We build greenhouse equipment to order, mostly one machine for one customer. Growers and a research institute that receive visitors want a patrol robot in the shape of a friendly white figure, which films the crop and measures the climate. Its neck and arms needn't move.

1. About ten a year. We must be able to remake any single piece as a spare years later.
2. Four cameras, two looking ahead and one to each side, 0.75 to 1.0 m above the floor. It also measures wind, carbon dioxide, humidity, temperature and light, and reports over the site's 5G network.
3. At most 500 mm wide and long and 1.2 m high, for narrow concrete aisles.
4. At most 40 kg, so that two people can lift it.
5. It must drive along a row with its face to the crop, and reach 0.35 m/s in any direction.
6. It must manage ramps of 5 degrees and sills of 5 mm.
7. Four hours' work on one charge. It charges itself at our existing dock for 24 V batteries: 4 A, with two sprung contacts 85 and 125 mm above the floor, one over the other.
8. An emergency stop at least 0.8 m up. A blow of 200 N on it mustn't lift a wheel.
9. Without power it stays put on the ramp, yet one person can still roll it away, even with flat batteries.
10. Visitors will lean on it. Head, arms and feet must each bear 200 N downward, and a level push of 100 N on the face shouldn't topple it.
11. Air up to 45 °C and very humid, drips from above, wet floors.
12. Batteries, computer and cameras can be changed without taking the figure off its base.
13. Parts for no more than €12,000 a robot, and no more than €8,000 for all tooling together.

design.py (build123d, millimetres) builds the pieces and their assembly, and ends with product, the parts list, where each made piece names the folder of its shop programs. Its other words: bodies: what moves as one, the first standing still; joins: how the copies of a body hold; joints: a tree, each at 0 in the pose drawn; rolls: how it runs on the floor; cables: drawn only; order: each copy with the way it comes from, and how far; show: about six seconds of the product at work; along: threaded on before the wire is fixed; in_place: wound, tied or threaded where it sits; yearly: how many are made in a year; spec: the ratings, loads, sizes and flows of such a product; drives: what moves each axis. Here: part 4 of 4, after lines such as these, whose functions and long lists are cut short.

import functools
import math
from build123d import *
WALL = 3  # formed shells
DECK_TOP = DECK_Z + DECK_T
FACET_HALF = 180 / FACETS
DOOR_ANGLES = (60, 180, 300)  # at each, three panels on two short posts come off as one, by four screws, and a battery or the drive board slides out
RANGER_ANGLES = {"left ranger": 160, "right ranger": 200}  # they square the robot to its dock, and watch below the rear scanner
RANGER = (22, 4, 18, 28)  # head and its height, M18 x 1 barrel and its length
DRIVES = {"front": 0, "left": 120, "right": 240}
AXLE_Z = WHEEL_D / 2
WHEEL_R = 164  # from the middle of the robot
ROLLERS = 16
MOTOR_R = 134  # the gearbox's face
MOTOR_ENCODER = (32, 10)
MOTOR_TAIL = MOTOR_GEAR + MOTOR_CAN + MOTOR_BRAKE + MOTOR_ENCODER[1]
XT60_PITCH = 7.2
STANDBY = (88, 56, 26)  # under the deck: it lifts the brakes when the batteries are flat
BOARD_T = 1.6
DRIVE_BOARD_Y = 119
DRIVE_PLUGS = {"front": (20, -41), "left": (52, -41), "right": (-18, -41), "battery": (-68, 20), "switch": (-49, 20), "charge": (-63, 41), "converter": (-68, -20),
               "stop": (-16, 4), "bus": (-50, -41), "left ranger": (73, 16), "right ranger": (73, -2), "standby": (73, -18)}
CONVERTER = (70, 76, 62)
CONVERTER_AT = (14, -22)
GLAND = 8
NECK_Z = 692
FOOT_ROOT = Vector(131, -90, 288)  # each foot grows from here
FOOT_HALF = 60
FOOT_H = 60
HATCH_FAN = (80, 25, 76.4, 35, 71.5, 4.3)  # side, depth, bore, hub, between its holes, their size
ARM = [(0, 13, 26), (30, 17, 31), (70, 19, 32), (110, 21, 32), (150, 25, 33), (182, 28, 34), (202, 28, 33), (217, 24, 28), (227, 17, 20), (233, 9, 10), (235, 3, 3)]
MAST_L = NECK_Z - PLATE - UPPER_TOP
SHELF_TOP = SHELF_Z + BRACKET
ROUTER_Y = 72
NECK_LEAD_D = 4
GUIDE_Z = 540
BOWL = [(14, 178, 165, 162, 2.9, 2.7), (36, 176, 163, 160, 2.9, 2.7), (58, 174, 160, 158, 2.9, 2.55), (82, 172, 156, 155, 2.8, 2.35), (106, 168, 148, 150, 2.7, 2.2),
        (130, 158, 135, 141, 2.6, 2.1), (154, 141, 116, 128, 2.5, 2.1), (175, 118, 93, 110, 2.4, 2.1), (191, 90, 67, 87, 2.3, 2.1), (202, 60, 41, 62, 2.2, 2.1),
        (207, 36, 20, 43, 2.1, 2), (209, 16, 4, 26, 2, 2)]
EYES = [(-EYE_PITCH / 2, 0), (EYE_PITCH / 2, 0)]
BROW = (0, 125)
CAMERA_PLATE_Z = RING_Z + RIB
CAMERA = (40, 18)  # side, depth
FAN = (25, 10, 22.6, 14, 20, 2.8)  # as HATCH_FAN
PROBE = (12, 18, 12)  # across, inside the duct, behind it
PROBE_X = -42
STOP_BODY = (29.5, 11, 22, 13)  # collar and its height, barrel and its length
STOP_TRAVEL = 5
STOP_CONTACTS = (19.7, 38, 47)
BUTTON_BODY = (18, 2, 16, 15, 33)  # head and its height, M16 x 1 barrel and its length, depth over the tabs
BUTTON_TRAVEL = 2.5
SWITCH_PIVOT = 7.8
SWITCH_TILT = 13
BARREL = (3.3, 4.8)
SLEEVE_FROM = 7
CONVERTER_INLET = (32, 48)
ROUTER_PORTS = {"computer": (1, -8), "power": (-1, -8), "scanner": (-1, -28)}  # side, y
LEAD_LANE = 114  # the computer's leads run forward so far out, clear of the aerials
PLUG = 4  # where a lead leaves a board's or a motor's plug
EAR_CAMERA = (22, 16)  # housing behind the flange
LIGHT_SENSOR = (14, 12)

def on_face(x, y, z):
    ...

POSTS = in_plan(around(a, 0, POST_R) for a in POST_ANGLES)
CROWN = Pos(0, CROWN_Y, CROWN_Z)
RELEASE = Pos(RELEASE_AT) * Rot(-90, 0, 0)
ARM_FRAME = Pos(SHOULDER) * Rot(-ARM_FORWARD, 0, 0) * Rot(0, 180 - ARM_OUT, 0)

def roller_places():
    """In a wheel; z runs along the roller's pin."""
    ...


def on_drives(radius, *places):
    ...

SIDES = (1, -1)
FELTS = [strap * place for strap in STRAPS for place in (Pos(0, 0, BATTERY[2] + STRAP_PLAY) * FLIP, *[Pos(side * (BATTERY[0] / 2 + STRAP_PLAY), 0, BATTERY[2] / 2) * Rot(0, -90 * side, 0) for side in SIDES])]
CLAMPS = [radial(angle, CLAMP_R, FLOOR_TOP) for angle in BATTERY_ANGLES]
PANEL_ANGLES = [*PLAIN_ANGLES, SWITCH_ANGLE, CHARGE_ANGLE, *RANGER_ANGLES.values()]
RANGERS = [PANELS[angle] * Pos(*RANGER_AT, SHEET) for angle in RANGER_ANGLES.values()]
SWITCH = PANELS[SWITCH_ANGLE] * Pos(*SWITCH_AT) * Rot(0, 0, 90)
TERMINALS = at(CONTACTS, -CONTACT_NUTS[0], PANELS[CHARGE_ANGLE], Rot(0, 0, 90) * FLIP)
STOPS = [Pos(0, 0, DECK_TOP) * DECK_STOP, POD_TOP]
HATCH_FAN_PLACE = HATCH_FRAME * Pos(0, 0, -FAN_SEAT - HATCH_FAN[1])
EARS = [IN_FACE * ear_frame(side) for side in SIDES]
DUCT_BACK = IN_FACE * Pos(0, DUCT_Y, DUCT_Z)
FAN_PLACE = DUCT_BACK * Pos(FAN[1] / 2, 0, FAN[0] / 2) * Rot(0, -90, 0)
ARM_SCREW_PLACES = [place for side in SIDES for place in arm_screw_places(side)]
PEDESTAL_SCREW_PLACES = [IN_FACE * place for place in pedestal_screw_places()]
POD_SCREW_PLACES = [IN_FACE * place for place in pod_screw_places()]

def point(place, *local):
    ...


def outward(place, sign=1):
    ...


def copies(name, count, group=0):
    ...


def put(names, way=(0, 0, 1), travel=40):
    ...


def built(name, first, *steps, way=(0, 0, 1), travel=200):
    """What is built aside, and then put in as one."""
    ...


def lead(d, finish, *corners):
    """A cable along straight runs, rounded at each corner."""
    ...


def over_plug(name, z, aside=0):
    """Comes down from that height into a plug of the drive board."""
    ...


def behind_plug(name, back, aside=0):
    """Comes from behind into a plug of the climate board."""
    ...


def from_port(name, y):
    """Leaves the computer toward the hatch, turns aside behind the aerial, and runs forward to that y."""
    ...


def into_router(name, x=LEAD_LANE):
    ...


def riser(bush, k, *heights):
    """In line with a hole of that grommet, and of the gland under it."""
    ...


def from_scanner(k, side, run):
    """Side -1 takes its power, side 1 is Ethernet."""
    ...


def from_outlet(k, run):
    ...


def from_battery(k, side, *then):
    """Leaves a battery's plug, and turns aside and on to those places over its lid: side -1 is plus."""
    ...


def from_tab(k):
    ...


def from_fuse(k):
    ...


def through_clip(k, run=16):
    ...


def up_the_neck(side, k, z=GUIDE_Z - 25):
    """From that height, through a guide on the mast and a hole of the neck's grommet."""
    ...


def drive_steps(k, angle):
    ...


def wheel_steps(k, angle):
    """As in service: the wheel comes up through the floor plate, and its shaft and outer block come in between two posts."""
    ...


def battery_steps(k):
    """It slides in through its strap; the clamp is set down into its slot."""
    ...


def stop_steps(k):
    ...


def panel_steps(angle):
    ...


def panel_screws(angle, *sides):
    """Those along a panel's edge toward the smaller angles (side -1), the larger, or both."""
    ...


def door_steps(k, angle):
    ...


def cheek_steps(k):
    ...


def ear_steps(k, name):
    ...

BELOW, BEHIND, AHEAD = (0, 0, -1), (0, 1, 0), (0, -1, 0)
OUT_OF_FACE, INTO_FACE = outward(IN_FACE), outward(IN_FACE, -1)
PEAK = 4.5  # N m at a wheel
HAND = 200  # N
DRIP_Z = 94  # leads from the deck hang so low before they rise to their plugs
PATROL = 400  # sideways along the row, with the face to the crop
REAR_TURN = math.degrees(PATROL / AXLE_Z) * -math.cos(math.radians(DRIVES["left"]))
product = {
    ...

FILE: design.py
    "joins": [
        *[[copy, "Floor plate-1", "press"] for copy in copies("Dowel", 6) + ["Drain plug-1"]],
        *[[f"Bearing inner ring-{2 * k}", f"Wheel shaft-{k}", "press"] for k in (1, 2, 3)],
        *[join for k in (1, 2) for join in ([f"Battery pad-{k}", f"Battery clamp-{k}", "glue"], [f"Clamp nut-{k}", f"Battery chock-{k + 2}", "press"], [f"Battery plug-{k}", f"Battery-{k}", "press"])],
        *[[copy, f"Battery strap-{k + 1}", "glue"] for k in (0, 1) for copy in copies("Felt pad", 3, k)],
        *[[copy, f"Mast cheek-{2 - k}", "press"] for k in (0, 1) for copy in copies("Small clinch nut", 2, k) + copies("Large clinch nut", 2, k)],
        *[[copy, piece, "press"] for k, piece in enumerate(("Shelf-1", "Computer plate-1"), 1) for copy in copies("Small clinch nut", 4, k)],
        *[[copy, "Neck plate-1", "press"] for copy in copies("Large clinch nut", 4, 1)],
        *[[copy, piece, "press"] for k, piece in enumerate(("Sole ring-1", "Hatch frame-1", "Seam ring-1")) for copy in copies("Insert", 4, k)],  # melted in
        *[[copy, "Upper plate-1", "press"] for copy in copies("Grommet", 2)],
        *[[copy, "Camera plate-1", "press"] for copy in copies("Face standoff", 4)],
        *[[copy, half, "glue"] for half in ("Body front-1", "Body rear-1") for copy in ("Seam rib-1", "Seam rib-2", "Sole ring-1", "Left arm-1", "Right arm-1", "Plinth bead-1", "Neck gasket-1")],
        ["Body rear-1", "Body front-1", "glue"], ["Hatch frame-1", "Body rear-1", "glue"], ["Hatch gasket-1", "Hatch-1", "glue"],
        ["Face gasket-1", "Seam ring-1", "glue"], ["Climate probe-1", "Mouth duct-1", "glue"], ["Climate board-1", "Mouth duct-1", "glue"],
        ["Drum gasket-1", "Floor plate-1", "glue"], ["Drum gasket-2", "Deck-1", "glue"], ["Plinth bead-1", "Plinth-1", "glue"],
        *[[glass, dome, "glue"] for glass, dome in zip(copies("Eye glass", 2), copies("Eye dome", 2))],
        *[[copy, "Head bowl-1", "glue"] for copy in ("Seam ring-1", "Left ear saddle-1", "Right ear saddle-1", "Crown pedestal-1", "Stop pod-1", "Neck collar-1")],
        *[[copy, "Face cover-1", "glue"] for copy in ("Mouth mesh-1", "Mouth duct-1", "Light sensor-1", *copies("Eye dome", 2), *copies("Magnet", 3))],
        *[[copy, "Face panel-1", "glue"] for copy in copies("Keeper", 3)],
        *[[keeper, magnet, "magnet"] for keeper, magnet in zip(copies("Keeper", 3), copies("Magnet", 3))],
    ],
    "joints": [
        *[{"name": f"{name} wheel", "type": "hinge", "on": "frame", "moves": f"{name} wheel", "at": point(place), "axis": outward(place)} for name, place in zip(DRIVES, on_drives(WHEEL_R))],
        *[{"name": f"roller-{k + 1}", "type": "hinge", "on": f"{list(DRIVES)[k // ROLLERS]} wheel", "moves": f"roller-{k + 1}", "at": point(place), "axis": outward(place)}
          for k, place in enumerate(on_drives(WHEEL_R, *roller_places()))],
        *[{"name": name, "type": "slide", "on": "frame", "moves": name, "at": point(place), "axis": outward(place, -1), "range": [0, STOP_TRAVEL]} for name, place in zip(("deck stop", "rear stop"), STOPS)],
        {"name": "brake release", "type": "slide", "on": "frame", "moves": "brake release", "at": point(RELEASE), "axis": outward(RELEASE, -1), "range": [0, BUTTON_TRAVEL]},
        {"name": "main switch", "type": "hinge", "on": "frame", "moves": "main switch", "at": point(SWITCH, 0, 0, SWITCH_PIVOT), "axis": list(SWITCH.y_axis.direction), "range": [0, 2 * SWITCH_TILT]},
        *[{"name": name, "type": "hinge", "on": "frame", "moves": name, "at": point(place), "axis": outward(place)} for name, place in (("fan", FAN_PLACE), ("hatch fan", HATCH_FAN_PLACE))],
    ],
    # Without power each brake holds 3 N m at its wheel, where that slope asks 1.3; they stop the robot at 2.7 m/s2 at most, and a wheel lifts at 3.8. The controller keeps to 0.5 m/s2,
    # and takes a sill, of 6 mm at most, with the robot turned by 30 degrees. A wheel lifts at 28 N m; within 8 degrees a skid lands, and the robot then bears 42 to 58 N m.
    # The controller cuts the drives on contact: when the shunts show 25 N more than the slope asks, or the inertial sensor a sudden heel of 1 degree.
    "drives": [{"joint": f"{name} wheel", "by": [f"Gearbox-{k + 1}", f"Gearbox shaft-{k + 1}"], "rated": 3, "peak": PEAK, "speed": 360, "brake": True} for k, name in enumerate(DRIVES)],
    # It travels in any direction and turns on the spot, on all three wheels. Along x the rear two turn half as fast as the front one, and their rollers take up the rest;
    "rolls": {"along": [1, 0, 0], "wheels": [["front wheel", *copies("Roller", ROLLERS)]]},
    # Rails
    #   25.6 V, 20 Ah: two batteries in series, a 15 A fuse at their plus, and through the drive board to the main switch. The rear contacts charge them at 4 A, by a 5 A fuse and a diode on copper planes,
    #     on the batteries' side of the switch: off is off on the dock too, and the batteries charge. Behind the switch, 7.5 A for converter and board, and 10 A for the motors.
    #   25.6 V motor rail, 3 x 2.4 A at most: behind two relays in series on the drive board, each held by one channel of the two stop buttons and by a latch of its own.
    #     A button clears the latches; they stay clear when it is let go, until the controller is told to set them anew. It reads both channels, and the rail behind each relay.
    #   25.6 V release rail, 0.4 A: from the batteries' side of the switch and from the 27 V standby battery, each by a diode, and a 0.75 A resettable fuse.
    #   12 V, 10 A: the converter on the deck, for computer (3 A), hatch fan (0.2 A, by the computer), router (1 A) and two scanners (0.4 A each). The controller can switch it off on the dock.
    #   5 V, 2 A: the computer's, for the four cameras and the climate board. 3.3 V: a regulator on each board.
    # Each wheel motor: a DRV8870 of the drive board, with a shunt that the controller reads; its encoder: a timer input; its brake, 0.12 A: fed by the stop buttons' first channel,
    #   and switched by a MOSFET that the second gates with 10 V. One eight-core lead for all three.
    # Release button: while it is held, the release rail lifts the brakes by a MOSFET of its own, whatever stop buttons, main switch, blade fuses and controller do. It gives the motors no power.
    # Stop buttons: behind a 0.75 A resettable fuse, a six-core lead from the drive board to the deck's, and on to the head's; two of its cores go on to the release button.
    # Front scanner and router: Ethernet to the computer. Rear scanner: Ethernet to the router. Cameras: a USB lead each. Drive board and climate board: an RS-485 lead each, with a TVS array at the plug.
    # Rangers and standby battery: a lead each to the drive board. Wind sensor, light sensor, climate probe and duct fan: a lead each to the climate board.
    # The leads end in keyed plugs (XT60 on the 2.5 mm2 battery cores), push-on sleeves or ring terminals, of which only the batteries' and the charging contacts' are drawn
    "cables": [
        lead(3.5, "black", *from_battery(0, -1, (25, 95)), *from_battery(1, 1, (79, 100))[::-1]),
        lead(3.5, "red", *from_battery(1, -1, (25, 140), (-70, 140)), *from_fuse(1)[::-1]),
        lead(3.5, "red", *from_fuse(0), *through_clip(2)[::-1], *over_plug("battery", 140, XT60_PITCH / 2)),
        lead(3.5, "black", *from_battery(0, 1), *through_clip(0), (120, 84, 155), *through_clip(1), (-66, 72, 152), (-84, 125, 128), *over_plug("battery", 112, -XT60_PITCH / 2)),
        *[lead(3.5, "red", *from_tab(k), *over_plug("switch", z, side * XT60_PITCH / 2)) for k, side, z in ((0, -1, 96), (1, 1, 106))],
        # The rear door's four leads lie in service loops: it comes 150 mm out with them plugged
        *[lead(2.5, colour, *[point(terminal, x, 0, BARREL[0] / 2) for x in (SLEEVE_FROM + BARREL[1], 26)], *loop) for terminal, colour, loop in zip(TERMINALS, ("black", "red"), (
            [(-6, 100, 102), (-30, 100, 100), (-30, 152, 92), *over_plug("charge", 90, 2)],
            [(-14, 166, 142), (-16, 146, 114), (-16, 108, 114), (-38, 108, 114), (-38, 152, 114), *over_plug("charge", 106, -2)]))],
        *[lead(3, "black", *[point(place, 0, 0, -RANGER[3] - z) for z in (0, 68)], *loop, *over_plug(name, loop[-1][2])) for name, place, loop in zip(RANGER_ANGLES, RANGERS, (
            [(64, 70, 125), (92, 100, 125)], [(2, 94, 122), (12, 150, 112), (48, 150, 112)]))],
        lead(3, "black", (STANDBY[0] / 2, DRIVE_BOARD_Y + DRIVE_PLUGS["standby"][1], 150), *over_plug("standby", 150)),
        *[lead(5, "grey", *[point(place, 0, y, MOTOR_ENCODER[1] / 2 - MOTOR_TAIL) for y in (MOTOR_ENCODER[0] / 2 + PLUG, z - AXLE_Z)], *over_plug(name, z))
          for name, place, z in zip(DRIVES, on_drives(MOTOR_R), (112, 102, 102))],
        lead(4, "yellow", *over_plug("stop", 92)[::-1], (60, 98, 92), *[point(STOPS[0], 0, -14, -z) for z in (DECK_TOP - 96, STOP_CONTACTS[2])]),
        lead(NECK_LEAD_D, "yellow", *[point(STOPS[0], 0, 14, -z) for z in (STOP_CONTACTS[2], DECK_TOP - 108)], (72, 44, 108), *riser("duct", 2, 108, SHELF_TOP), *up_the_neck(1, 2, SHELF_TOP + 50),
             *[point(STOPS[1], 0, -10, -STOP_CONTACTS[2] - z) for z in (30, 0)]),
        lead(3, "black", *[point(STOPS[1], 0, 6, -STOP_CONTACTS[2] - z) for z in (0, 25)], *[point(RELEASE, 0, 0, -BUTTON_BODY[4] - z) for z in (18, 0)]),
        lead(4, "grey", *over_plug("bus", 122)[::-1], (50, 18, 122), (50, 18, DRIP_Z), *riser("duct", 1, DRIP_Z, 290), (LEAD_LANE, 30, 340), *from_port("drives", 30)[::-1]),
        lead(5, "black", *over_plug("converter", 132)[::-1], (42, -4, 132), (42, -4, DRIP_Z), *riser("duct", 0, DRIP_Z, DECK_TOP + CONVERTER_INLET[1]),
             (CONVERTER_AT[0] + CONVERTER[0] / 2 + GLAND, CONVERTER_AT[1] + CONVERTER_INLET[0], DECK_TOP + CONVERTER_INLET[1])),
        lead(5, "orange", *from_outlet(0, 55), (-112, -108, 200), *from_scanner(0, -1, 45)[::-1]),
        lead(5, "orange", *from_scanner(0, 1, 20), (62, -105, 178), (72, -40, 228), *riser("duct", 0, 228, 310), (LEAD_LANE, 0, 360), *from_port("scanner", 0)[::-1]),
        lead(5, "black", *from_outlet(3, 25), (-54, 60, 180), (70, 105, 180), *from_scanner(1, -1, 36)[::-1]),
        lead(5, "black", *from_scanner(1, 1, 36), (-80, 70, 180), (-125, 20, 180), *riser("feed", 0, 180, 310), *into_router("scanner")),
        lead(4, "black", *from_outlet(1, 20), (-95, -38, 186), *riser("feed", 2, 186, 379), *from_port("power", 40)[::-1]),
        lead(4, "black", *from_outlet(2, 20), (-98, -26, 178), *riser("feed", 1, 178, 330), *into_router("power", 132)),
        lead(5, "blue", *from_port("router", ROUTER_Y + ROUTER_PORTS["computer"][1]), *into_router("computer")),
        *[lead(1.5, colour, *[Vector(*p) + (0, 0, z) for p in (*from_port("fan", 30), (-135, 30, 390), *[point(HATCH_FAN_PLACE, HATCH_FAN[0] / 2 + x, -27, PLUG) for x in (95, 0)])])
          for colour, z in (("red", 0.8), ("black", -0.8))],  # their slack lets the hatch come off
        *[lead(NECK_LEAD_D, "black", *from_port(f"{name} eye", 60), (side * 40, 30, 495), *up_the_neck(side, 1), on_face(x / 2, -40, -160), *[on_face(x, y, CAMERA_PLATE_Z - CAMERA[1] - z) for z in (60, 0)])
          for name, side, (x, y) in zip(("left", "right"), SIDES, EYES[::-1])],
        *[lead(NECK_LEAD_D, "black", *from_port(f"{name} ear", 15), *up_the_neck(side, 1 - side), on_face(side * 95, -30, -125), *[point(ear, 0, 0, -EAR_CAMERA[1] - z) for z in (35, 0)])
          for name, side, ear in zip(("left", "right"), SIDES, EARS)],
        lead(NECK_LEAD_D, "grey", *from_port("sensors", -10), *up_the_neck(-1, 0), on_face(-30, -50, -100), on_face(41, -60, -80), *behind_plug("bus", 34)),  # these two have slack for the face cover to come off
        lead(3.5, "grey", point(CROWN), point(CROWN, 0, 0, -70), on_face(0, -20, -70), *behind_plug("wind", 26)),
        lead(2.5, "black", on_face(*BROW, -WALL - LIGHT_SENSOR[1]), on_face(*BROW, -26), on_face(12, -92, -26), on_face(12, -92, -52), *behind_plug("light", 22)),
        lead(2.5, "black", *[point(DUCT_BACK, PROBE_X, 0, -PROBE[2] - z) for z in (0, 12)], *behind_plug("probe", 22)),
        *[lead(1, colour, *[point(DUCT_BACK, x, y, z) for y, z in ((FAN[0] / 2, 3), (21, 3), (21, -BOARD_T - 12))], *behind_plug("fan", 12, x)) for colour, x in (("red", 0.6), ("black", -0.6))],
    ],
    # Service: a battery by a door, its plug and the clamp's screw, all from the side; drive board, fuses and standby cells by the rear door; all in the head behind the face panel.
    # The computer is plugged and unplugged straight through the hatch's window, and it and the router come out that way. To lift the body off, the plinth's bead is cut, and laid anew.
    # With the robot on blocks, a wheel drops out once its panel, the outer block's two screws and the shaft are out. Only for a gear motor does the deck lift off.
    # The leads go in with what they join, and aren't steps here
    "order": [
        {"put": ["Floor plate-1"]}, put(copies("Dowel", 6)), put("Drum gasket-1"), put(copies("Skid", 3) + ["Drain plug-1"], BELOW), put(copies("Skid screw", 6), BELOW),
        *[step for k, angle in enumerate(DRIVES.values()) for step in drive_steps(k, angle)],
        *[step for k in (0, 1) for step in built(f"strap-{k + 1}", f"Battery strap-{k + 1}", *[put(copy, outward(place), 20) for copy, place in zip(copies("Felt pad", 3, k), FELTS[3 * k:])], travel=110)],
        put(copies("Battery chock", 2), travel=110), put(copies("Strap screw", 8), travel=110),
        put(copies("Wall post", len(POSTS))), put(copies("Post screw", len(POSTS)), BELOW),
        *built("deck", "Deck-1", *[put([f"Scanner body-{k}", f"Scanner hood-{k}"]) for k in (1, 2)], put(copies("Scanner screw", 4), BELOW),
               put(["Gland body-1", "Gland insert-1"]), put("Gland nut-1", BELOW), put("Converter-1"), put(copies("Converter screw", 4), BELOW),
               put(["Drum gasket-2", "Standby battery-1"], BELOW), put(copies("Standby screw", 2), BELOW),
               *stop_steps(0), put(copies("Pillar", 4) + copies("Stay", 4)), put(copies("Pillar screw", 4) + copies("Stay screw", 4), BELOW),
               put(copies("Cable clip", 3), BELOW), put(copies("Clip screw", 3), BELOW),
               *[step for k in (1, 2) for step in built(f"chock-{k}", f"Battery chock-{k + 2}", put(f"Clamp nut-{k}", outward(CLAMPS[k - 1], -1), 20), way=BELOW, travel=40)],
               put(copies("Strap screw", 4, 2), BELOW)),
        put(copies("Post screw", len(POSTS), 1), travel=100),
        *[step for k, angle in enumerate(DRIVES.values()) for step in wheel_steps(k, angle)],
        *built("board", "Drive board-1", put(copies("Board standoff", 6), BELOW), put(copies("Board screw", 6)), way=BEHIND, travel=140), put(copies("Standoff screw", 6), BELOW),
        *[step for angle in PANEL_ANGLES if all(abs(angle - door) > 2 * FACET_HALF for door in DOOR_ANGLES) for step in (*panel_steps(angle), panel_screws(angle, *SIDES))],
        *battery_steps(0), *battery_steps(1), *[step for k, angle in enumerate(DOOR_ANGLES) for step in door_steps(k, angle)],
        *built("mast", "Upper plate-1", put(copies("Grommet", 2)), put("Mast-1"), put(copies("Mast screw", 4), BELOW),
               *[put(copy, travel=MAST_L) for copy in copies("Hammer nut", 4)], *cheek_steps(0), *cheek_steps(1), put(copies("Cheek foot screw", 4), BELOW)),
        put(copies("Stay screw", 4, 1) + copies("Plinth spacer", 4)), put("Plinth-1", travel=450), put(copies("Plinth washer", 4)), put(copies("Plinth screw", 4)),
        *built("shelf", "Shelf-1", put(copies("Small clinch nut", 4, 1), BELOW), travel=380), put(copies("Shelf screw", 4)),
        *[step for k, way in ((1, (1, 0, 0)), (2, (-1, 0, 0))) for step in (put(f"Hammer nut-{4 + k}", travel=NECK_Z - GUIDE_Z), put(f"Cable guide-{k}", way), put(f"Slot screw-{4 + k}", way))],
        *[put(copy, travel=MAST_L) for copy in copies("Hammer nut", 2, 3)],
        *built("computer plate", "Computer plate-1", put(copies("Small clinch nut", 4, 2), AHEAD), way=BEHIND, travel=120), put(copies("Slot screw", 2, 3), BEHIND),
        put("Router-1", travel=100), put(copies("Shelf screw", 4, 1), travel=100),
        *built("body", "Body front-1", put(copies("Seam rib", 2), BEHIND), *built("sole", "Sole ring-1", put(copies("Insert", 4), BELOW), way=BEHIND, travel=240),
               *built("back", "Body rear-1", *built("hatch frame", "Hatch frame-1", put(copies("Insert", 4, 1), BEHIND), way=AHEAD), way=BEHIND),
               put("Left arm-1", (1, 0, 0), 120), put("Right arm-1", (-1, 0, 0), 120), *[put(f"Arm screw-{k + 1}", outward(place), 20) for k, place in enumerate(ARM_SCREW_PLACES)], travel=450),
        put(copies("Sole screw", 4), BELOW), {"put": ["Plinth bead-1"], "in_place": "poured"}, put("Neck gasket-1"),
        put("Computer-1", BEHIND, 170), put(copies("Computer screw", 4), BEHIND, 170),
        *built("neck", "Neck plate-1", put(copies("Large clinch nut", 4, 1), BELOW), travel=40), put(copies("Neck plate screw", 4)),
        *built("head", "Head bowl-1", put("Neck collar-1", BELOW), *ear_steps(0, "Left"), *ear_steps(1, "Right"),
               *built("crown", "Crown pedestal-1", put("Wind sensor-1"), put(copies("Crown screw", 3), BELOW, 60), travel=60),
               *[put(f"Pedestal screw-{k + 1}", outward(place), 20) for k, place in enumerate(PEDESTAL_SCREW_PLACES)],
               *built("pod", "Stop pod-1", *stop_steps(1), put(["Release button body-1", "Release button cap-1"], BEHIND), put("Release button nut-1", AHEAD), way=BEHIND, travel=60),
               *[put(f"Pod screw-{k + 1}", outward(place), 20) for k, place in enumerate(POD_SCREW_PLACES)],
               *built("ring", "Seam ring-1", put(copies("Insert", 4, 2) + ["Face gasket-1"], OUT_OF_FACE), way=OUT_OF_FACE, travel=40), travel=60),
        *built("clamp", "Neck clamp-1", put(copies("Neck grommet", 2)), travel=100), put(copies("Neck screw", 4)),
        *built("eyes", "Camera plate-1", put(copies("Face standoff", 4), INTO_FACE), put(copies("Eye camera", 2), INTO_FACE), put(copies("Eye screw", 8), OUT_OF_FACE), way=OUT_OF_FACE, travel=60),
        put(copies("Ring screw", 4), OUT_OF_FACE),
        *built("face", "Face cover-1", put(["Mouth mesh-1", *copies("Eye dome", 2), *copies("Magnet", 3)], INTO_FACE), put(copies("Eye glass", 2), OUT_OF_FACE), put(["Mouth duct-1", "Light sensor-1"], INTO_FACE),
               put(["Climate probe-1", "Fan frame-1", "Fan rotor-1"], INTO_FACE), put("Climate board-1", INTO_FACE), put(copies("Climate screw", 4), INTO_FACE), way=OUT_OF_FACE, travel=60),
        put(copies("Face screw", 4), OUT_OF_FACE),
        *built("panel", "Face panel-1", put(copies("Keeper", 3), INTO_FACE), way=OUT_OF_FACE, travel=40),
        *built("hatch", "Hatch-1", put(["Hatch gasket-1", "Hatch fan frame-1", "Hatch fan rotor-1"], AHEAD), put(copies("Fan screw", 4), AHEAD), put("Filter-1", BELOW, 100), way=BEHIND, travel=100),
        put(copies("Hatch screw", 4), BEHIND),
    ],
    "show": [
        {"move": {"roll": PATROL, "left wheel": REAR_TURN, "right wheel": REAR_TURN}, "seconds": 2},
        {"move": {"fan": 1440, "hatch fan": 1440}, "seconds": 1, "steady": True},
        {"move": {"roll": -PATROL, "left wheel": -REAR_TURN, "right wheel": -REAR_TURN}, "seconds": 3},
    ],

    "spec": {"grams": 35000, "volts": 25.6, "watts": 90, "run_hours": 4,
             "loads": [*[{"joint": f"{name} wheel", "newton_metres": PEAK} for name in DRIVES],
                       {"on": "Stop button body-2", "newtons": HAND, "way": outward(STOPS[1], -1), "at": point(STOPS[1], 0, 0, STOP_BODY[1])},
                       {"on": "Left arm-1", "newtons": HAND, "way": list(BELOW), "at": point(ARM_FRAME, 0, 0, ARM[6][0])},
                       {"on": "Body front-1", "newtons": HAND, "way": list(BELOW), "at": list(FOOT_ROOT + (0, -FOOT_HALF, FOOT_H - 5))},
                       {"on": "Head bowl-1", "newtons": HAND, "way": list(BELOW), "at": list(on_face(0, BOWL[2][2], -BOWL[2][0]))}]},
}
